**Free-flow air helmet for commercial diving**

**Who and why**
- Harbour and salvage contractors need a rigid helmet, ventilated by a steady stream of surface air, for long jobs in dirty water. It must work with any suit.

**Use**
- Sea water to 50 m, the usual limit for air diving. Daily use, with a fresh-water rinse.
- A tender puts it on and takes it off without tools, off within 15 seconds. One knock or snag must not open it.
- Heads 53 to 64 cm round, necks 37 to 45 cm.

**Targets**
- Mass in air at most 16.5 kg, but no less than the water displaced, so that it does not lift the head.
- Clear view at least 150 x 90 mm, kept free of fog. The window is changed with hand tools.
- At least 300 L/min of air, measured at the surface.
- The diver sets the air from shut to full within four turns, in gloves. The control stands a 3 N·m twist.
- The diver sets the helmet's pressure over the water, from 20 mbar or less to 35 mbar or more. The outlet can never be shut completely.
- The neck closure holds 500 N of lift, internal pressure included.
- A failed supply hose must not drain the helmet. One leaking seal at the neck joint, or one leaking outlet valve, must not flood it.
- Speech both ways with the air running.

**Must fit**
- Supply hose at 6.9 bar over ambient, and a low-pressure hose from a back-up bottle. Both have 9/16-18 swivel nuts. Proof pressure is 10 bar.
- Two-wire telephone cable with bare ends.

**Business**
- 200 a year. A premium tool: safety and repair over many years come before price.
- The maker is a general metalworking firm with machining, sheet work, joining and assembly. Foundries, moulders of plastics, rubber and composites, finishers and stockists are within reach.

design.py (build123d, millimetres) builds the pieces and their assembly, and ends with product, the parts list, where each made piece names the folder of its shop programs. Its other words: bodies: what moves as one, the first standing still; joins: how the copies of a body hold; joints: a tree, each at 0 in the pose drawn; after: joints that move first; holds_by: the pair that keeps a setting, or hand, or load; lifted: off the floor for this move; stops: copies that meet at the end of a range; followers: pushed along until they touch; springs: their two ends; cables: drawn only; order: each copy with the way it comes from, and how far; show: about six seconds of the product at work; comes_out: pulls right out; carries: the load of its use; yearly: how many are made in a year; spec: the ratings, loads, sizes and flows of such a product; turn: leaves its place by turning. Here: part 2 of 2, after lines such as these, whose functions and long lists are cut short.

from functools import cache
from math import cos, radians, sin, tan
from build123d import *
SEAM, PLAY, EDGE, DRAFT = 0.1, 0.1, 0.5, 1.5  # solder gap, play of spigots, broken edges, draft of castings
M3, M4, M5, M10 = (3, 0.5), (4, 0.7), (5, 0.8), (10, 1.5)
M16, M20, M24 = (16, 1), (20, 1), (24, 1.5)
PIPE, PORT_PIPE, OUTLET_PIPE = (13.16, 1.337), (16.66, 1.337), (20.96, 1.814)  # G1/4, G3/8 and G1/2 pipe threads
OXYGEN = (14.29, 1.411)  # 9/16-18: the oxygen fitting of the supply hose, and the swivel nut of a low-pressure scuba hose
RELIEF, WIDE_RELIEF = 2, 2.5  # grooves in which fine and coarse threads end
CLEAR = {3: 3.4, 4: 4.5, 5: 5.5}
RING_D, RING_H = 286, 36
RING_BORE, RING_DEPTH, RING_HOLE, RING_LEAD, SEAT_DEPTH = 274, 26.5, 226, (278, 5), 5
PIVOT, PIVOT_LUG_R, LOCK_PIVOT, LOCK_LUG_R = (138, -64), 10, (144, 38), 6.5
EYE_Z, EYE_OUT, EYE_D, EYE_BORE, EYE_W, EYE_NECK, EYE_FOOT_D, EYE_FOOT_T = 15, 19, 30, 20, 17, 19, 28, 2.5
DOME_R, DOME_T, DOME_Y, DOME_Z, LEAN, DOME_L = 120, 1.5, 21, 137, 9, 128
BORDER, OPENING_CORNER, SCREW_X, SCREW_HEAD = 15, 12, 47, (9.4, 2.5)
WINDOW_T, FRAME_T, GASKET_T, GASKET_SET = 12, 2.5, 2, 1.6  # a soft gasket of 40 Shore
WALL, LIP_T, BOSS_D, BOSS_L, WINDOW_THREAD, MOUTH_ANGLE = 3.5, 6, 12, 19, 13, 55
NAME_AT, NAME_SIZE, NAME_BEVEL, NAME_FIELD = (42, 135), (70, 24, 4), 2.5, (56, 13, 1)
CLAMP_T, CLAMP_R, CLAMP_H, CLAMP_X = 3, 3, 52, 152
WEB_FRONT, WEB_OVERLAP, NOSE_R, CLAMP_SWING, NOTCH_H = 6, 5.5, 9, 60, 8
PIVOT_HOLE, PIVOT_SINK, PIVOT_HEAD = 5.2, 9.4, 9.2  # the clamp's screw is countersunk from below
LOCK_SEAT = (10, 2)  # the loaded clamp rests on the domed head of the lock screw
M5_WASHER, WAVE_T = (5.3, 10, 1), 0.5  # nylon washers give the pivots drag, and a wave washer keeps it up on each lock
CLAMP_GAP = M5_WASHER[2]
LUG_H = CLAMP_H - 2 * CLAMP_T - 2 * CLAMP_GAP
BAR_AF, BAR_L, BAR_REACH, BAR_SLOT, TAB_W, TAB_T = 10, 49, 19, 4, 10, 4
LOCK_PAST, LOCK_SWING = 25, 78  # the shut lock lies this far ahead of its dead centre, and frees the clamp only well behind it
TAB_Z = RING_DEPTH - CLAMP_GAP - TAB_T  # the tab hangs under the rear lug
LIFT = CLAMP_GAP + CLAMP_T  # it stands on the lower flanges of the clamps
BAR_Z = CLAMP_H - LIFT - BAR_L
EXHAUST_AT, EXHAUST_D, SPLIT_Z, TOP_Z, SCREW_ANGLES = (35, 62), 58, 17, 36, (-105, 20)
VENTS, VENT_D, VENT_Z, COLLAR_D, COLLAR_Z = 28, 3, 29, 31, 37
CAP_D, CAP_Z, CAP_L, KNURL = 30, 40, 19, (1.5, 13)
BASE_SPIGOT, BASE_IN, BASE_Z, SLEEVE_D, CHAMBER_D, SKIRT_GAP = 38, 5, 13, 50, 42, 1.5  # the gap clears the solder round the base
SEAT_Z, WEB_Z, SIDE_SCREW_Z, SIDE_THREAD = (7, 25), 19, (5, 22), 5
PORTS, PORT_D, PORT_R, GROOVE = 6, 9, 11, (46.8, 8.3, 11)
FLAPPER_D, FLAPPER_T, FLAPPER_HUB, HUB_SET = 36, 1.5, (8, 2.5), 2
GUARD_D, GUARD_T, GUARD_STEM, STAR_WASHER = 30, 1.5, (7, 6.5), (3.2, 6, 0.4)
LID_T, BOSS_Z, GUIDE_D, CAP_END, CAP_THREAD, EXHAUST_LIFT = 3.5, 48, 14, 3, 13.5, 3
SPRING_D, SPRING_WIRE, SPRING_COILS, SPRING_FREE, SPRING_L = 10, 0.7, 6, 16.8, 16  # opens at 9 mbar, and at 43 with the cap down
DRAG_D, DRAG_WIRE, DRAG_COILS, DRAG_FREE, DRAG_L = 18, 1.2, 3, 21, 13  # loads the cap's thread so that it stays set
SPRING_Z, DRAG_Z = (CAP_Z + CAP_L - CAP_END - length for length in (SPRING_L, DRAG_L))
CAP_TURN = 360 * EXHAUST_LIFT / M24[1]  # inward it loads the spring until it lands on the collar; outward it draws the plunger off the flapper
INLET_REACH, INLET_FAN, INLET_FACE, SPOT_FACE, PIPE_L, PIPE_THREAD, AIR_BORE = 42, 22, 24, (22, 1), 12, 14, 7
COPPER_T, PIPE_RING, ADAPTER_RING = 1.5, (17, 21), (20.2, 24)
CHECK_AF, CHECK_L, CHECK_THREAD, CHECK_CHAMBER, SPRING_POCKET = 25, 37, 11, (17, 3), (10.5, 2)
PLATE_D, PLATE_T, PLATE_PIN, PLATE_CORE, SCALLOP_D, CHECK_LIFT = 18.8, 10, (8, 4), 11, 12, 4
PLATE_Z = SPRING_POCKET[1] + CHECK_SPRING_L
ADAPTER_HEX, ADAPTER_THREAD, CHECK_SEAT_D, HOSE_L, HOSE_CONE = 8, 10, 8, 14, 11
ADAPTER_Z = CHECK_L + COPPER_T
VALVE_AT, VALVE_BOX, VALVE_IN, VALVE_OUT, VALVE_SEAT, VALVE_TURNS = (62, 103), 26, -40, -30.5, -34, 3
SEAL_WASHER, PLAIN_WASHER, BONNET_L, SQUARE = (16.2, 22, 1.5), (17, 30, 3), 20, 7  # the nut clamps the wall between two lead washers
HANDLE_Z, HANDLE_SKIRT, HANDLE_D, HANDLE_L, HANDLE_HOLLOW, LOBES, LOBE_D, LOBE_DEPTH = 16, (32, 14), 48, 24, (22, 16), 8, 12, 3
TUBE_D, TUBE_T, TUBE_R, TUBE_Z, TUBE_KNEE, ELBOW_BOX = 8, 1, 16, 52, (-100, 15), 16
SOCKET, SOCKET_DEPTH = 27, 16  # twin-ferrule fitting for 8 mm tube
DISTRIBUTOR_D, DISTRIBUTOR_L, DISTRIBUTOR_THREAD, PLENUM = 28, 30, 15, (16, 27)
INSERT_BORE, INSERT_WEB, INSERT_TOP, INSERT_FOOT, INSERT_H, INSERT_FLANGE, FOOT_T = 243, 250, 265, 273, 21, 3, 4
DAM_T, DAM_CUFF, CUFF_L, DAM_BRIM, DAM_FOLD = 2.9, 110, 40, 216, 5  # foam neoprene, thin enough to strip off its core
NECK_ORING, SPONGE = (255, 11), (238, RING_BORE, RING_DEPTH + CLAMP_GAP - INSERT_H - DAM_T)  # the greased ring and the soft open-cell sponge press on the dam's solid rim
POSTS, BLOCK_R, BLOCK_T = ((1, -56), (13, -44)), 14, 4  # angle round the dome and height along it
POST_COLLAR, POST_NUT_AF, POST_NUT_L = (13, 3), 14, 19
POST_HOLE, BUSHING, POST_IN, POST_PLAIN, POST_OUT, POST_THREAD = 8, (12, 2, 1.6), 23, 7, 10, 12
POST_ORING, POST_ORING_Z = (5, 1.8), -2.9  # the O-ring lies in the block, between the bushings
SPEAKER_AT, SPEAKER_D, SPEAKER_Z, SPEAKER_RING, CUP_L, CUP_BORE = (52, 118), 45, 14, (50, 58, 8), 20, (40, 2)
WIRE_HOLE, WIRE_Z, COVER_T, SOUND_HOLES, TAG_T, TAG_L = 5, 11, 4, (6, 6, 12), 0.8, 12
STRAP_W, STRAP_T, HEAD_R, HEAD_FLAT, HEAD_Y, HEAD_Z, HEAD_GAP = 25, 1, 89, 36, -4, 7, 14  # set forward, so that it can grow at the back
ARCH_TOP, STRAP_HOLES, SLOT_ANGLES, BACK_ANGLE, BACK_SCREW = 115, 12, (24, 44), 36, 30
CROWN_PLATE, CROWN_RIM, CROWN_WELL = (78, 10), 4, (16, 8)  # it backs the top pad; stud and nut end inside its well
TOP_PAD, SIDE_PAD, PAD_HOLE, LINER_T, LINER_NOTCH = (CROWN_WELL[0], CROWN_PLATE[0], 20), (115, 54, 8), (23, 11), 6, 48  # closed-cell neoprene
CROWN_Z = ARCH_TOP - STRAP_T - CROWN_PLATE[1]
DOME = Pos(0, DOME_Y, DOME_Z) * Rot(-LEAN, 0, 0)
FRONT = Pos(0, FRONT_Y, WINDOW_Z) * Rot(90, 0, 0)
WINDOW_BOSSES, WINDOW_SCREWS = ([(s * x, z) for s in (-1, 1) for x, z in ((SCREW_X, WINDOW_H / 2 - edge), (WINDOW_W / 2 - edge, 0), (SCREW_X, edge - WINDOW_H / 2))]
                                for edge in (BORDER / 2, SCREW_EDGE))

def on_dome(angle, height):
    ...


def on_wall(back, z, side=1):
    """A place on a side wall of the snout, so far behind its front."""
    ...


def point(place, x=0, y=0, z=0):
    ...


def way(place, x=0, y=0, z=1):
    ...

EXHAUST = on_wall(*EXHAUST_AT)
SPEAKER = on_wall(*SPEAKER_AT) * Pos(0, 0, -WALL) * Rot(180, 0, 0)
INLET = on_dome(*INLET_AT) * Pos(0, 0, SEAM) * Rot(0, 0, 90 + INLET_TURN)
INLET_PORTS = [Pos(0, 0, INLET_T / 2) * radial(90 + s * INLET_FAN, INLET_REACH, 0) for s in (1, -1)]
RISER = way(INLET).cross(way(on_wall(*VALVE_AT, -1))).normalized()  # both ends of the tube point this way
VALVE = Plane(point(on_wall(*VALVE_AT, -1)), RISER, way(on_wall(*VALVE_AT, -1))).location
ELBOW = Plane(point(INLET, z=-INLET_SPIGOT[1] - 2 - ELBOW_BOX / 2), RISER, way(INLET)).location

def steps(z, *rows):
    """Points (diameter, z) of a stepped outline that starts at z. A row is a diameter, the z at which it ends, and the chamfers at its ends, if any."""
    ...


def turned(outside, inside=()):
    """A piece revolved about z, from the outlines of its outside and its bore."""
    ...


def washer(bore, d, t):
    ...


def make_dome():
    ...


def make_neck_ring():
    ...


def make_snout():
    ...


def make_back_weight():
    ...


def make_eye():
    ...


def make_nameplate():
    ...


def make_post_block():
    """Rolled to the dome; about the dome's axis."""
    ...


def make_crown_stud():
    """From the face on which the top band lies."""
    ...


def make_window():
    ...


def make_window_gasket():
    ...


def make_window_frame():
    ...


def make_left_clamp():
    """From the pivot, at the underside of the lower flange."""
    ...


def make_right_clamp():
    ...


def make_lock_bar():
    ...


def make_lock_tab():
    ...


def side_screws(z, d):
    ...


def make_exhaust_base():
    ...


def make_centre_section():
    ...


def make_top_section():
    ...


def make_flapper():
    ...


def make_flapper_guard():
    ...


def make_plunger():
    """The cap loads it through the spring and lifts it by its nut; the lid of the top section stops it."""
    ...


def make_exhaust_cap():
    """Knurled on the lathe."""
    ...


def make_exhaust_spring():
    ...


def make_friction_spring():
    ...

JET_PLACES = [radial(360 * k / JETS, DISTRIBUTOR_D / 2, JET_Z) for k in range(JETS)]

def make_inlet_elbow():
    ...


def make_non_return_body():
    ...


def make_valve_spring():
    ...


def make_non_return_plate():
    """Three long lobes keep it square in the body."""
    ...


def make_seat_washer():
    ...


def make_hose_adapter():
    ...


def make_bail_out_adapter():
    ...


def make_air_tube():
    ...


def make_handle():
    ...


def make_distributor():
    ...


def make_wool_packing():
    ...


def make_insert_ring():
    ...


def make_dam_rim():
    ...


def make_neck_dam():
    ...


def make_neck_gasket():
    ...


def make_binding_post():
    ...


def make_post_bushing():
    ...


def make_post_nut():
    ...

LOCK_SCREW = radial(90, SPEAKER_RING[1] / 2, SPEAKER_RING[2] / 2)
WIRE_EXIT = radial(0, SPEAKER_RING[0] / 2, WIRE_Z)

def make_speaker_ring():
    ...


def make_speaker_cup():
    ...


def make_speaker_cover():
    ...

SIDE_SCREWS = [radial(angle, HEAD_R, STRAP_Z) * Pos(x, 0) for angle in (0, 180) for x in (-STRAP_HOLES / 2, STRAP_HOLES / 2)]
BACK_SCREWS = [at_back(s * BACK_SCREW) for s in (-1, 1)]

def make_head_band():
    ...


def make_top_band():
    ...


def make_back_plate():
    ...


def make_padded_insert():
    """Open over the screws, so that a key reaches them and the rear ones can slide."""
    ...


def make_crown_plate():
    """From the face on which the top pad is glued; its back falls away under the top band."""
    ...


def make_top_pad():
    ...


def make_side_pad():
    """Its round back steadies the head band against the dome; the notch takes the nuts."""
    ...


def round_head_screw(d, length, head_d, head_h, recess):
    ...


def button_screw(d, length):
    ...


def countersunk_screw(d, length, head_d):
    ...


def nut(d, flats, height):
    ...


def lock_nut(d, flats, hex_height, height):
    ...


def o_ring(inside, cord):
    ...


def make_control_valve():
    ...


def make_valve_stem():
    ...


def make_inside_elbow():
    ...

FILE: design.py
def make_speaker():
    with BuildPart() as speaker:
        add(turned([*steps(CUP_BORE[1] + 1, (20, WIRE_Z)), (CUP_BORE[0] - 2, SPEAKER_Z), *steps(SPEAKER_Z, (SPEAKER_D, CUP_L - COVER_T))]))
        with Locations((15, -3, WIRE_Z + 1), (15, 3, WIRE_Z + 1)):
            Box(3, 2, 4)
    return speaker.part

def make_ring_terminal():
    with BuildPart() as tag:
        with BuildSketch():
            Circle(M5[0])
            Rectangle(TAG_L, 4, align=(Align.MIN, Align.CENTER))
            Circle(CLEAR[5] / 2, mode=Mode.SUBTRACT)
        extrude(amount=TAG_T)
    return tag.part


FLIP = Rot(180, 0, 0)
HELMET = Pos(0, 0, LIFT)
dome_at, front_at, exhaust_at, valve_at, speaker_at = (HELMET * place for place in (DOME, FRONT, EXHAUST, VALVE, SPEAKER))
checks_at = [HELMET * INLET * port * Pos(0, 0, COPPER_T) for port in INLET_PORTS]
clamps_at = [HELMET * Pos(side * PIVOT[0], PIVOT[1], -LIFT) for side in (1, -1)]
locks_at = [HELMET * Pos(side * LOCK_PIVOT[0], LOCK_PIVOT[1]) * Rot(0, 0, -side * (90 + LOCK_PAST)) for side in (1, -1)]
insert_at = HELMET * Pos(0, 0, -CLAMP_GAP)
posts_at = [HELMET * on_dome(*at) * Pos(0, 0, SEAM + BLOCK_T) for at in POSTS]
studs_at = [HELMET * on_dome(*at) * Rot(0, 180, 0) * Pos(0, 0, DOME_T + 0.15) for at in POSTS]
tags_at = [place * Pos(0, 0, BUSHING[1] + M5_WASHER[2] + 4.7) for place in studs_at]
distributor_at = valve_at * Pos(VALVE_BOX / 2, 0, VALVE_OUT) * Rot(0, 90, 0)

if __name__ == "__main__":
    flapper, spring, seat_washer, bushing = make_flapper(), make_valve_spring(), make_seat_washer(), make_post_bushing()
    check_body, check_plate, lock_bar, lock_tab = make_non_return_body(), make_non_return_plate(), make_lock_bar(), make_lock_tab()
    post, post_nut, side_pad, terminal = make_binding_post(), make_post_nut(), make_side_pad(), make_ring_terminal()
    nut_m4, nut_m5, lock_nut_m5, window_screw = nut(4, 7, 3.2), nut(5, 8, 4.7), lock_nut(5, 8, 4.7, 6.2), round_head_screw(4, 25, *SCREW_HEAD, "slot")
    assembly = Compound(children=[
        HELMET * make_neck_ring(),  # Neck ring-1
        HELMET * make_dome(),  # Dome-1
        HELMET * make_snout(),  # Snout-1
        HELMET * make_back_weight(),  # Back weight-1
        HELMET * Pos(0, -RING_D / 2, RING_DEPTH) * Rot(DRAFT, 0, 0) * Pos(0, -EYE_OUT - SEAM, EYE_Z - RING_DEPTH) * make_eye(),  # Eye-1
        HELMET * on_wall(*NAME_AT) * make_nameplate(),  # Nameplate-1
        dome_at * make_post_block(),  # Post block-1
        dome_at * Pos(0, 0, ARCH_TOP) * make_crown_stud(),  # Crown stud-1
        front_at * Pos(0, 0, (GASKET_SET - GASKET_T) / 2) * make_window_gasket(),  # Window gasket-1
        front_at * Pos(0, 0, GASKET_SET) * make_window(),  # Window-1
        front_at * Pos(0, 0, GASKET_SET + WINDOW_T) * make_window_frame(),  # Window frame-1
        *[front_at * Pos(x, z, GASKET_SET + WINDOW_T + FRAME_T) * window_screw for x, z in WINDOW_SCREWS],  # Window screw
        clamps_at[0] * make_left_clamp(),  # Left clamp-1
        clamps_at[1] * make_right_clamp(),  # Right clamp-1
        *[at * Pos(0, 0, (PIVOT_SINK - PIVOT_HEAD) / 2) * FLIP * countersunk_screw(5, 60, PIVOT_HEAD) for at in clamps_at],  # Clamp screw
        *[at * Pos(0, 0, z) * washer(*M5_WASHER) for at in clamps_at for z in (CLAMP_T, CLAMP_H - LIFT)],  # Clamp washer
        *[at * Pos(0, 0, CLAMP_H) * lock_nut_m5 for at in clamps_at],  # Clamp nut
        *[at * Pos(0, BAR_REACH, BAR_Z) * lock_bar for at in locks_at],  # Lock bar
        *[at * Pos(0, 0, TAB_Z) * lock_tab for at in locks_at],  # Lock tab
        *[at * Pos(0, 0, LUG_H - LOCK_SEAT[1]) * button_screw(5, 30) for at in locks_at],  # Lock screw
        *[at * Pos(0, 0, z) * washer(*M5_WASHER) for at in locks_at for z in (TAB_Z + TAB_T, TAB_Z - CLAMP_GAP)],  # Lock washer
        *[at * Pos(0, 0, TAB_Z - CLAMP_GAP - WAVE_T) * washer(*M5_WASHER[:2], WAVE_T) for at in locks_at],  # Wave washer

        *[at * Pos(0, 0, TAB_Z - CLAMP_GAP - WAVE_T) * FLIP * lock_nut_m5 for at in locks_at],  # Lock nut
        exhaust_at * make_exhaust_base(),  # Exhaust base-1
        exhaust_at * Pos(0, 0, (GROOVE[1] + GROOVE[2]) / 2) * o_ring(46.5, 2),  # Exhaust O-ring-1
        exhaust_at * make_centre_section(),  # Centre section-1
        exhaust_at * make_top_section(),  # Top section-1
        *[exhaust_at * Pos(0, 0, z) * flapper for z in SEAT_Z],  # Flapper

        exhaust_at * Pos(0, 0, SEAT_Z[0] + HUB_SET) * button_screw(3, 20),  # Inner flapper screw-1
        exhaust_at * Pos(0, 0, -BASE_IN) * FLIP * lock_nut(3, 5.5, 2.4, 4),  # Flapper nut-1
        exhaust_at * Pos(0, 0, SEAT_Z[1] + HUB_SET) * button_screw(3, 14),  # Outer flapper screw-1
        exhaust_at * Pos(0, 0, WEB_Z - STAR_WASHER[2]) * washer(*STAR_WASHER),  # Star washer-1
        exhaust_at * Pos(0, 0, WEB_Z - STAR_WASHER[2] - GUARD_STEM[1]) * make_flapper_guard(),  # Flapper guard-1
        *[exhaust_at * at * button_screw(3, 8) for z in SIDE_SCREW_Z for at in side_screws(z, EXHAUST_D)],  # Section screw
        exhaust_at * make_plunger(),  # Plunger-1
        exhaust_at * Pos(0, 0, SPRING_Z) * make_exhaust_spring(),  # Exhaust spring-1
        exhaust_at * Pos(0, 0, DRAG_Z) * make_friction_spring(),  # Friction spring-1
        exhaust_at * Pos(0, 0, CAP_Z) * make_exhaust_cap(),  # Exhaust cap-1
        exhaust_at * Pos(0, 0, CAP_Z + CAP_L) * lock_nut_m5,  # Plunger nut-1
        HELMET * INLET * make_inlet_elbow(),  # Inlet elbow-1
        *[at * check_body for at in checks_at],  # Non-return body
        *[at * Pos(0, 0, SPRING_POCKET[1]) * spring for at in checks_at],  # Valve spring
        *[at * Pos(0, 0, PLATE_Z) * check_plate for at in checks_at],  # Non-return plate
        *[at * Pos(0, 0, PLATE_Z + PLATE_T) * seat_washer for at in checks_at],  # Seat washer
        *[at * Pos(0, 0, -COPPER_T) * washer(*PIPE_RING, COPPER_T) for at in checks_at],  # Body washer
        *[at * Pos(0, 0, CHECK_L) * washer(*ADAPTER_RING, COPPER_T) for at in checks_at],  # Adapter washer
        checks_at[0] * Pos(0, 0, ADAPTER_Z) * make_hose_adapter(),  # Hose adapter-1
        checks_at[1] * Pos(0, 0, ADAPTER_Z) * make_bail_out_adapter(),  # Bail-out adapter-1
        HELMET * ELBOW * make_inside_elbow(),  # Inside elbow-1
        HELMET * make_air_tube(),  # Air tube-1
        valve_at * make_control_valve(),  # Control valve-1
        valve_at * make_valve_stem(),  # Valve stem-1
        *[valve_at * Pos(0, 0, z) * washer(*SEAL_WASHER) for z in (-WALL - SEAL_WASHER[2], 0)],  # Sealing washer
        valve_at * Pos(0, 0, SEAL_WASHER[2]) * washer(*PLAIN_WASHER),  # Valve washer-1
        valve_at * Pos(0, 0, SEAL_WASHER[2] + PLAIN_WASHER[2]) * nut(16, 24, 8),  # Valve nut-1
        valve_at * Pos(0, 0, HANDLE_Z) * make_handle(),  # Handle-1
        valve_at * Pos(0, 0, HANDLE_Z + HANDLE_L) * lock_nut_m5,  # Handle nut-1
        distributor_at * make_distributor(),  # Distributor-1
        distributor_at * Pos(0, 0, DISTRIBUTOR_THREAD) * make_wool_packing(),  # Wool packing-1
        HELMET * Pos(0, 0, RING_DEPTH - SPONGE[2]) * make_neck_gasket(),  # Neck gasket-1
        insert_at * make_insert_ring(),  # Insert ring-1
        insert_at * make_dam_rim(),  # Dam rim-1
        insert_at * make_neck_dam(),  # Neck dam-1
        insert_at * Pos(0, 0, (FOOT_T + INSERT_H - INSERT_FLANGE - DAM_T) / 2) * o_ring(*NECK_ORING),  # Neck O-ring-1
        *[at * bushing for at in posts_at + studs_at],  # Post bushing
        *[at * Pos(0, 0, POST_ORING_Z) * o_ring(*POST_ORING) for at in posts_at],  # Post O-ring
        *[at * Pos(0, 0, BUSHING[1]) * washer(*M5_WASHER) for at in studs_at],  # Post washer
        *[at * Pos(0, 0, BUSHING[1]) * post for at in posts_at],  # Binding post
        *[at * Pos(0, 0, BUSHING[1] + POST_COLLAR[1]) * post_nut for at in posts_at],  # Post nut
        *[at * Pos(0, 0, z) * nut_m5 for at in tags_at for z in (-4.7, TAG_T)],  # Terminal nut
        *[at * terminal for at in tags_at],  # Ring terminal
        speaker_at * make_speaker_ring(),  # Speaker ring-1
        speaker_at * make_speaker_cup(),  # Speaker cup-1
        speaker_at * make_speaker(),  # Speaker-1
        speaker_at * Pos(0, 0, CUP_L - COVER_T) * make_speaker_cover(),  # Speaker cover-1
        speaker_at * LOCK_SCREW * Pos(0, 0, 1 - PLAY) * turned(steps(-5, (3, 0))),  # Cup screw-1
        dome_at * make_top_band(),  # Top band-1
        dome_at * make_head_band(),  # Head band-1
        dome_at * make_back_plate(),  # Back plate-1
        *[dome_at * at * FLIP * Pos(0, 0, STRAP_T) * button_screw(4, 8) for at in SIDE_SCREWS + BACK_SCREWS],  # Band screw
        *[dome_at * at * FLIP * Pos(0, 0, 0.2) * washer(4.3, 9, 0.8) for at in BACK_SCREWS],  # Band washer
        *[dome_at * at * Pos(0, 0, t) * nut_m4 for places, t in ((SIDE_SCREWS, STRAP_T), (BACK_SCREWS, 2 * STRAP_T)) for at in places],  # Band nut
        dome_at * Pos(0, 0, CROWN_Z) * make_crown_plate(),  # Crown plate-1
        dome_at * Pos(0, 0, CROWN_Z + CROWN_WELL[1]) * FLIP * lock_nut_m5,  # Crown nut-1
        dome_at * Pos(0, 0, CROWN_Z - TOP_PAD[2]) * make_top_pad(),  # Top pad-1
        *[dome_at * Pos(0, 0, HEAD_Z) * Rot(0, 0, angle) * side_pad for angle in (0, 180)],  # Side pad
        dome_at * make_padded_insert(),  # Padded insert-1
    ])


def made(name, material, finish, *threads):
    return {name: {"folder": name.lower().replace(" ", "_").replace("-", "_"), "material": material, "finish": finish, "threads": list(threads)}}


def thread(size, male, start, end):
    start, end = (p if isinstance(p, (Vector, tuple)) else (0, 0, p) for p in (start, end))
    return {"male": male, "d": size[0], "pitch": size[1], "from": start, "to": end}


def copies(name, *numbers):
    return [f"{name}-{n}" for n in numbers]


def put(names, direction, travel):
    return {"put": names.split(", ") if isinstance(names, str) else names, "from": direction, "travel": travel}


def via(names, *path):
    return {"put": names.split(", ") if isinstance(names, str) else names, "path": path}


BAR, CAST, SHEET, STEEL = "brass C360", "brass CC754S", "brass C260", "stainless steel 316"
WIRE = "stainless steel 304"
X, Y, Z = Vector(1, 0, 0), Vector(0, 1, 0), Vector(0, 0, 1)
crown, out, stem, inward = way(dome_at), way(exhaust_at), way(valve_at), way(speaker_at)
sides = list(enumerate((("Left", -1), ("Right", 1)), 1))
inlets = list(enumerate(zip(("supply", "bail-out"), ("Hose adapter-1", "Bail-out adapter-1"), checks_at), 1))

product = {
    "name": "Free-flow diving air helmet",
    "yearly": 200,
    "pieces": {
        **made("Neck ring", CAST, "tin"), **made("Dome", "copper", "tin"), **made("Snout", CAST, "tin"), **made("Back weight", CAST, "tin"),
        **made("Eye", CAST, "tin"), **made("Nameplate", BAR, "tin"), **made("Post block", SHEET, "tin"), **made("Crown stud", BAR, "tin"),
        **made("Window", "acrylic", "clear"), **made("Window gasket", "rubber CR", "black rubber"), **made("Window frame", SHEET, "nickel"),
        **made("Left clamp", SHEET, "nickel"), **made("Right clamp", SHEET, "nickel"), **made("Lock bar", BAR, "nickel"), **made("Lock tab", SHEET, "nickel"),
        **made("Exhaust base", BAR, "tin"), **made("Centre section", BAR, "chrome"), **made("Flapper", "silicone", "grey rubber"), **made("Flapper guard", BAR, "brass"),
        **made("Top section", BAR, "chrome", thread(M24, True, BOSS_Z, COLLAR_Z + WIDE_RELIEF)), **made("Plunger", BAR, "brass"),
        **made("Exhaust cap", BAR, "chrome", thread(M24, False, 0, CAP_THREAD)),
        **made("Valve spring", WIRE, "stainless steel"), **made("Exhaust spring", WIRE, "stainless steel"), **made("Friction spring", WIRE, "stainless steel"),
        **made("Inlet elbow", CAST, "tin", *[thread(PORT_PIPE, False, point(at), point(at, z=-PIPE_THREAD)) for at in INLET_PORTS]),
        **made("Non-return body", BAR, "brass", thread(PORT_PIPE, True, -PIPE_L, -WIDE_RELIEF), thread(M20, False, CHECK_L, CHECK_L - CHECK_THREAD)),
        **made("Non-return plate", "acetal (POM)", "white plastic"), **made("Seat washer", "silicone", "grey rubber"),
        **made("Hose adapter", BAR, "brass", thread(M20, True, -ADAPTER_THREAD, -RELIEF), thread(OXYGEN, True, ADAPTER_HEX + HOSE_L, ADAPTER_HEX + WIDE_RELIEF)),
        **made("Bail-out adapter", BAR, "brass", thread(M20, True, -ADAPTER_THREAD, -RELIEF), thread(OXYGEN, True, ADAPTER_HEX + HOSE_L, ADAPTER_HEX + WIDE_RELIEF)),
        **made("Air tube", "copper", "copper"), **made("Handle", BAR, "nickel"),
        **made("Distributor", "HDPE", "white plastic"), **made("Wool packing", "felt", "white felt"),
        **made("Insert ring", CAST, "brass"), **made("Dam rim", "rubber CR", "black rubber"), **made("Neck dam", "foam", "black foam"), **made("Neck gasket", "foam", "black foam"),
        **made("Binding post", BAR, "nickel", thread(M5, True, POST_COLLAR[1] + POST_OUT, POST_COLLAR[1] + RELIEF)),
        **made("Post nut", BAR, "nickel", thread(M5, False, 0, POST_THREAD)), **made("Post bushing", "acetal (POM)", "white plastic"),
        **made("Speaker ring", BAR, "tin"), **made("Speaker cup", "ABS", "black plastic"), **made("Speaker cover", "foam", "black foam"),
        **made("Top band", SHEET, "tin"), **made("Head band", SHEET, "tin"), **made("Back plate", SHEET, "tin"), **made("Crown plate", "ABS", "black plastic"),
        **made("Top pad", "foam", "grey foam"), **made("Side pad", "foam", "grey foam"), **made("Padded insert", "foam", "grey foam"),
        **{name: {"bought": size, "material": STEEL} for name, size in {
            "Clamp nut": "ISO7040 M5", "Lock screw": "ISO7380 M5x30", "Wave washer": "DIN137 M5", "Lock nut": "ISO7040 M5",
            "Inner flapper screw": "ISO7380 M3x20", "Outer flapper screw": "ISO7380 M3x14", "Flapper nut": "ISO10511 M3", "Star washer": "toothed lock washer DIN 6797 M3",
            "Section screw": "ISO7380 M3x8", "Plunger nut": "ISO7040 M5", "Valve washer": "ISO7089 M16", "Valve nut": "ISO4035 M16x1", "Handle nut": "ISO7040 M5",
            "Post washer": "ISO7089 M5", "Terminal nut": "ISO4032 M5", "Cup screw": "ISO4026 M3x5", "Band screw": "ISO7380 M4x8", "Band washer": "ISO7089 M4", "Band nut": "ISO4032 M4",
            "Crown nut": "ISO7040 M5"}.items()},
        **{name: {"bought": f"slotted {kind} M{size[0]}x{length}", "material": STEEL, "finish": "stainless steel", "threads": [thread(size, True, start, -length)]}
           for name, kind, size, length, start in (("Window screw", "truss head screw JIS B 1101", M4, 25, 0), ("Clamp screw", "countersunk screw DIN 963", M5, 60, -22))},
        "Sealing washer": {"bought": "lead sealing ring DIN 7603 A 16x22x1.5", "material": "lead", "finish": "grey paint", "grams": 3},
        "Clamp washer": {"bought": "NYLON M5"}, "Lock washer": {"bought": "NYLON M5"}, "Post O-ring": {"bought": "ORING 5x1.8", "material": "rubber EPDM"},
        **{name: {"bought": f"soft copper ring DIN 7603 A {size}", "material": "copper", "finish": "copper"} for name, size in (("Body washer", "17x21x1.5"), ("Adapter washer", "20x24x1.5"))},
        "Exhaust O-ring": {"bought": "ORING 46.5x2", "material": "rubber EPDM"},
        "Neck O-ring": {"bought": "O-ring 255x11, 40 Shore A", "material": "rubber EPDM", "finish": "black rubber"},
        "Control valve": {"bought": "panel-mount needle valve, 414 bar, 8 mm tube to G1/2", "material": STEEL, "finish": "stainless steel", "threads": [
            thread(M16, True, BONNET_L, 0), thread(M10, False, BONNET_L, 0), thread(OUTLET_PIPE, True, (VALVE_BOX / 2 + PIPE_L, 0, VALVE_OUT), (VALVE_BOX / 2, 0, VALVE_OUT))]},
        "Valve stem": {"bought": "panel-mount needle valve, 414 bar, 8 mm tube to G1/2", "material": STEEL, "finish": "stainless steel", "threads": [
            thread(M10, True, -BONNET_L / 2, BONNET_L), thread(M5, True, HANDLE_Z + HANDLE_L + 8, HANDLE_Z + HANDLE_L - 1)]},
        "Inside elbow": {"bought": "compression elbow, 8 mm tube to G1/4", "material": BAR, "finish": "brass", "threads": [
            thread(PIPE, True, ELBOW_BOX / 2 + 2 + PIPE_L, ELBOW_BOX / 2)]},
        "Speaker": {"bought": "waterproof speaker, 45 mm, 8 ohm, 0.5 W", "material": "ABS", "finish": "black plastic", "grams": 25},
        "Ring terminal": {"bought": "ring terminal M5", "material": "copper", "finish": "tin"},
    },
    "bodies": {
        "shell": ["Neck ring-1"],
        **{f"{name} clamp": [f"{name} clamp-1"] for n, (name, turn) in sides},
        **{f"{name} lock": [f"Lock bar-{n}", f"Lock tab-{n}"] for n, (name, turn) in sides},
        "handle": ["Valve stem-1", "Handle-1", "Handle nut-1"], "cap": ["Exhaust cap-1"], "plunger": ["Plunger-1", "Plunger nut-1"],
        **{f"{name} plate": [f"Non-return plate-{n}", f"Seat washer-{n}"] for n, (name, seat, at) in inlets},
        **{f"post nut {n}": [f"Post nut-{n}"] for n in (1, 2)},
        "insert": ["Insert ring-1", "Dam rim-1", "Neck dam-1", "Neck O-ring-1"],
    },
    "joins": [
        # Soft solder with wiped fillets, after the copper is dressed to the castings
        *[[f"{a}-1", f"{b}-1", "solder"] for b, parts in {
            "Neck ring": ("Dome", "Snout", "Back weight", "Eye"), "Dome": ("Snout", "Back weight", "Post block", "Crown stud", "Inlet elbow"),
            "Snout": ("Nameplate", "Exhaust base", "Speaker ring")}.items() for a in parts],
        *[[f"Lock tab-{n}", f"Lock bar-{n}", "solder"] for n in (1, 2)],
        *[[f"{a}-1", f"{b}-1", "glue"] for a, b in (("Neck gasket", "Neck ring"), ("Neck dam", "Dam rim"), ("Speaker", "Speaker cup"), ("Speaker cover", "Speaker"), ("Top pad", "Crown plate"), ("Padded insert", "Head band"))],
        *[[pad, "Head band-1", "glue"] for pad in copies("Side pad", 1, 2)],
        *[["Air tube-1", fitting, "crimp"] for fitting in ("Control valve-1", "Inside elbow-1")],  # compression nuts with ferrules, which can be undone
        ["Neck O-ring-1", "Dam rim-1", "press"], ["Wool packing-1", "Distributor-1", "press"],  # the ring sits firmly on the dam and fills the channel; the wool is stuffed in
    ],
    "joints": [
        {"name": "air", "type": "screw", "on": "shell", "moves": "handle", "at": point(valve_at), "axis": stem, "pitch": M10[1], "range": [0, 360 * VALVE_TURNS],
         "holds_by": ["Valve stem-1", "Control valve-1"]},
        {"name": "exhaust", "type": "screw", "on": "shell", "moves": "cap", "at": point(exhaust_at), "axis": -out, "pitch": M24[1], "range": [-CAP_TURN, CAP_TURN],
         "holds_by": ["Friction spring-1", "Exhaust cap-1"]},
        {"name": "vent", "type": "slide", "on": "shell", "moves": "plunger", "at": point(exhaust_at), "axis": out, "range": [0, EXHAUST_LIFT], "holds_by": "load"},
        *[{"name": name, "type": "slide", "on": "shell", "moves": f"{name} plate", "at": point(at), "axis": -way(at), "range": [0, CHECK_LIFT], "holds_by": "load"}
          for n, (name, seat, at) in inlets],
        *[{"name": f"{name} lock", "type": "hinge", "on": "shell", "moves": f"{name} lock", "at": point(locks_at[n - 1]), "axis": -turn * Z, "range": [0, LOCK_SWING],
           "holds_by": [f"Lock washer-{2 * n}", f"Lock tab-{n}"]} for n, (name, turn) in sides],
        *[{"name": f"{name} clamp", "type": "hinge", "on": "shell", "moves": f"{name} clamp", "at": point(clamps_at[n - 1]), "axis": turn * Z, "range": [0, CLAMP_SWING],
           "after": {f"{name} lock": LOCK_SWING}, "holds_by": [f"Clamp washer-{2 * n}", f"{name} clamp-1"]} for n, (name, turn) in sides],
        *[{"name": f"wire {n}", "type": "screw", "on": "shell", "moves": f"post nut {n}", "at": point(at), "axis": way(at), "pitch": M5[1], "range": [0, 360 * POST_OUT / M5[1]],
           "comes_out": True, "holds_by": [f"Post nut-{n}", f"Binding post-{n}"]} for n, at in enumerate(posts_at, 1)],
        {"name": "insert", "type": "slide", "on": "shell", "moves": "insert", "at": point(insert_at), "axis": -Z, "range": [0, RING_H], "comes_out": True, "lifted": True,
         "after": {"Left lock": LOCK_SWING, "Right lock": LOCK_SWING, "Left clamp": CLAMP_SWING, "Right clamp": CLAMP_SWING}, "holds_by": ["Neck O-ring-1", "Neck ring-1"]},
    ],

    "stops": [
        *[{"joint": "air", "at": at, "between": ["Valve stem-1", "Control valve-1"]} for at in (0, 360 * VALVE_TURNS)],
        {"joint": "exhaust", "at": -CAP_TURN, "between": ["Exhaust cap-1", "Plunger nut-1"]}, {"joint": "exhaust", "at": CAP_TURN, "between": ["Exhaust cap-1", "Top section-1"]},
        {"joint": "vent", "at": 0, "between": ["Plunger-1", "Flapper-2"]}, {"joint": "vent", "at": EXHAUST_LIFT, "between": ["Plunger-1", "Top section-1"]},
        *[{"joint": name, "at": lift, "between": pair} for n, (name, seat, at) in inlets
          for lift, pair in ((0, [f"Seat washer-{n}", seat]), (CHECK_LIFT, [f"Non-return plate-{n}", f"Non-return body-{n}"]))],
        *[{"joint": f"{name} lock", "at": at, "between": pair} for n, (name, turn) in sides
          for at, pair in ((0, [f"Lock tab-{n}", f"{name} clamp-1"]), (LOCK_SWING, [f"Lock bar-{n}", "Neck ring-1"]))],
        # The neck ring stops a closed clamp one degree further in, which leaves room to turn the lock
        *[{"joint": f"{name} clamp", "at": at, "between": [f"{name} clamp-1", "Neck ring-1"]} for n, (name, turn) in sides for at in (0, CLAMP_SWING)],
        *[{"joint": f"wire {n}", "at": 0, "between": [f"Post nut-{n}", f"Binding post-{n}"]} for n in (1, 2)],
        {"joint": "insert", "at": 0, "between": ["Dam rim-1", "Neck gasket-1"]},
    ],
    "followers": [{"joint": "vent", "between": ["Plunger nut-1", "Exhaust cap-1"], "toward": -1}],  # escaping air also lifts the plunger and bends both flappers

    "springs": [
        {"copy": "Friction spring-1", "from": ["shell", point(exhaust_at, z=DRAG_Z)], "to": ["cap", point(exhaust_at, z=DRAG_Z + DRAG_L)]},
        {"copy": "Exhaust spring-1", "from": ["plunger", point(exhaust_at, z=SPRING_Z)], "to": ["cap", point(exhaust_at, z=SPRING_Z + SPRING_L)]},
        *[{"copy": f"Valve spring-{n}", "from": ["shell", point(at, z=SPRING_POCKET[1])], "to": [f"{name} plate", point(at, z=PLATE_Z)]} for n, (name, seat, at) in inlets],
    ],
    "cables": [{"d": 1.5, "finish": "black rubber", "through": [
        ["shell", point(tag, TAG_L, 0, TAG_T / 2), way(tag, 1, 0, 0)], ["shell", point(HELMET, 84, -50, 112 + 2 * k), -Y],
        ["shell", point(speaker_at * WIRE_EXIT, k), -way(speaker_at * WIRE_EXIT)], ["shell", point(speaker_at, 16.5, 3 * k, WIRE_Z), -way(speaker_at * WIRE_EXIT)]]}
        for k, tag in zip((-1, 1), tags_at)],
    "order": [
        {"put": ["Neck ring-1"]}, put("Eye-1", -Y, 20),
        {"group": "dome", "steps": [{"put": ["Dome-1"]}, put("Crown stud-1", -crown, 260)]}, put("@dome", Z, 30), put("Back weight-1", crown, 240),
        {"group": "snout", "steps": [{"put": ["Snout-1"]}, put("Nameplate-1, Exhaust base-1", out, 20), via("Speaker ring-1", 40 * inward, -120 * Y)]}, put("@snout", -Y, 140),
        put("Post block-1", X, 30), put("Inlet elbow-1", way(INLET), 40),
        {"group": "headpiece", "steps": [
            {"put": ["Head band-1"]}, put("Top band-1", crown, 40), put("Back plate-1", way(dome_at, 0, 1, 0), 20),
            *[put(f"Band washer-{n}", -way(dome_at * at), 20) for n, at in enumerate(BACK_SCREWS, 1)],
            *[put(f"Band {name}-{n}", sign * way(dome_at * at), 20) for n, at in enumerate(SIDE_SCREWS + BACK_SCREWS, 1) for name, sign in (("screw", -1), ("nut", 1))],
            put("Side pad-1", X, 30), put("Side pad-2", -X, 30), put("Padded insert-1", -crown, 40)]},
        {"group": "crown", "steps": [{"put": ["Crown plate-1"]}, put("Top pad-1", -crown, 20)]},
        # The inside elbow needs the room of the head band to be screwed in; the headpiece passes it askew, and is centred on its stud
        via("Inside elbow-1", -40 * way(INLET), -140 * Z),
        {**via("@headpiece", -100 * crown, -6 * Y, -180 * Z), "turn": {"at": point(dome_at), "axis": -crown, "angle": 12}},
        via("@crown", -150 * crown, -120 * Z), via("Crown nut-1", -150 * crown, -120 * Z),
        {"group": "valve", "steps": [{"put": ["Control valve-1", "Valve stem-1"]}, put("Sealing washer-1", stem, 60),
                                     {"group": "silencer", "steps": [{"put": ["Distributor-1"]}, put("Wool packing-1", -RISER, 30)]}, put("@silencer", RISER, 20)]},
        via("@valve", -70 * stem, -12 * Z, -120 * Y), via("Air tube-1", -(SOCKET_DEPTH + 1) * RISER, 75 * X, -140 * Z),
        *[put(name, stem, 60) for name in ("Sealing washer-2", "Valve washer-1", "Valve nut-1", "Handle-1", "Handle nut-1")],
        *[{"group": f"plate {n}", "steps": [{"put": [f"Non-return plate-{n}"]}, put(f"Seat washer-{n}", way(at), 10)]} for n, (_, seat, at) in inlets],
        *[put(name, way(at), 50) for n, (_, seat, at) in inlets
          for name in (f"Body washer-{n}", f"Non-return body-{n}", f"Valve spring-{n}", f"@plate {n}", f"Adapter washer-{n}", seat)],
        *[step for n, at in enumerate(posts_at, 1) for step in (
            {"group": f"post {n}", "steps": [{"put": [f"Binding post-{n}"]}, put(f"Post bushing-{n}", -way(at), 30), put(f"Post O-ring-{n}", -way(at), 30)]},
            put(f"@post {n}", way(at), 40))],
        *[via(name, 40 * way(at), -110 * Z) for n, at in enumerate(studs_at, 1)
          for name in (f"Post bushing-{n + 2}", f"Post washer-{n}", f"Terminal nut-{2 * n - 1}", f"Ring terminal-{n}", f"Terminal nut-{2 * n}")],
        {"group": "speaker", "steps": [{"put": ["Speaker cup-1"]}, put("Speaker-1", inward, 30), put("Speaker cover-1", inward, 30)]},
        via("@speaker", 40 * inward, -120 * Y), via("Cup screw-1", 8 * way(speaker_at * LOCK_SCREW), 30 * inward, -60 * Y),
        put("Neck gasket-1", -Z, 40),
        {"group": "insert", "steps": [{"put": ["Insert ring-1"]}, {"group": "dam", "steps": [{"put": ["Dam rim-1"]}, put("Neck dam-1", Z, 40)]}, put("@dam", Z, 40), put("Neck O-ring-1", Z, 40)]}, put("@insert", -Z, 40),
        *[step for n, (name, turn) in sides for step in (
            {"group": f"{name} lock", "steps": [{"put": [f"Lock bar-{n}"]}, put(f"Lock tab-{n}", way(locks_at[n - 1], 0, -1, 0), 20)]},
            put(f"Lock washer-{2 * n - 1}", -Z, 40), put(f"@{name} lock", -turn * X, 30), put(f"Lock screw-{n}", Z, 40),
            put(f"Lock washer-{2 * n}", -Z, 40), put(f"Wave washer-{n}", -Z, 40), put(f"Lock nut-{n}", -Z, 40),
            put(f"Clamp washer-{2 * n - 1}", -Z, 20), put(f"Clamp washer-{2 * n}", Z, 20), via(f"{name} clamp-1", -21 * Y, -40 * turn * X),
            put(f"Clamp screw-{n}", -Z, 70), put(f"Clamp nut-{n}", Z, 20))],
        *[put(f"Post nut-{n}", way(at), 20) for n, at in enumerate(posts_at, 1)],
        *[put(name, out, 40) for name in ("Flapper-1", "Inner flapper screw-1", "Exhaust O-ring-1")], via("Flapper nut-1", -40 * out, -80 * Y),
        {"group": "centre", "steps": [{"put": ["Centre section-1"]}, put("Flapper-2", out, 20), put("Outer flapper screw-1", out, 20), put("Star washer-1", -out, 30), put("Flapper guard-1", -out, 30)]},
        *[put(name, out, 60) for name in ("@centre", "Plunger-1", "Top section-1", "Exhaust spring-1", "Friction spring-1", "Exhaust cap-1", "Plunger nut-1")],
        *[put(f"Section screw-{n}", way(exhaust_at * at), 10) for n, at in enumerate(2 * side_screws(0, EXHAUST_D), 1)],
        *[put(name, -Y, 40) for name in ("Window gasket-1", "Window-1", "Window frame-1", copies("Window screw", *range(1, 7)))],
    ],
    "show": [
        {"move": {"air": 720, "supply": CHECK_LIFT, "exhaust": -540}, "seconds": 1.2}, {"move": {"exhaust": 360}, "seconds": 1.3},
        {"move": {"Left lock": LOCK_SWING, "Right lock": LOCK_SWING}, "seconds": 0.8}, {"move": {"Left clamp": CLAMP_SWING, "Right clamp": CLAMP_SWING}, "seconds": 1},
        {"move": {"Left clamp": 0, "Right clamp": 0}, "seconds": 1}, {"move": {"Left lock": 0, "Right lock": 0}, "seconds": 0.7},
    ],
    "carries": [{"on": ["Insert ring-1"], "newtons": 500, "at": point(insert_at, z=INSERT_H)}],
    "spec": {
        "grams": 14900, "mates": [["Hose adapter-1", "9/16-18"], ["Bail-out adapter-1", "9/16-18"]],
        "loads": [{"in": name, "bar": 10} for name in ("Air tube-1", "Inlet elbow-1", "Non-return body-1")],
        "flows": [{"of": "air", "bar": 6.9, "in": point(at, z=ADAPTER_Z + ADAPTER_HEX), "out": point(distributor_at * JET_PLACES[0], z=-1), "bore": 4,
                   "open": {name: CHECK_LIFT, "air": 360 * VALVE_TURNS}, "shut": {name: CHECK_LIFT, "air": 0}} for n, (name, seat, at) in inlets],
    },
}
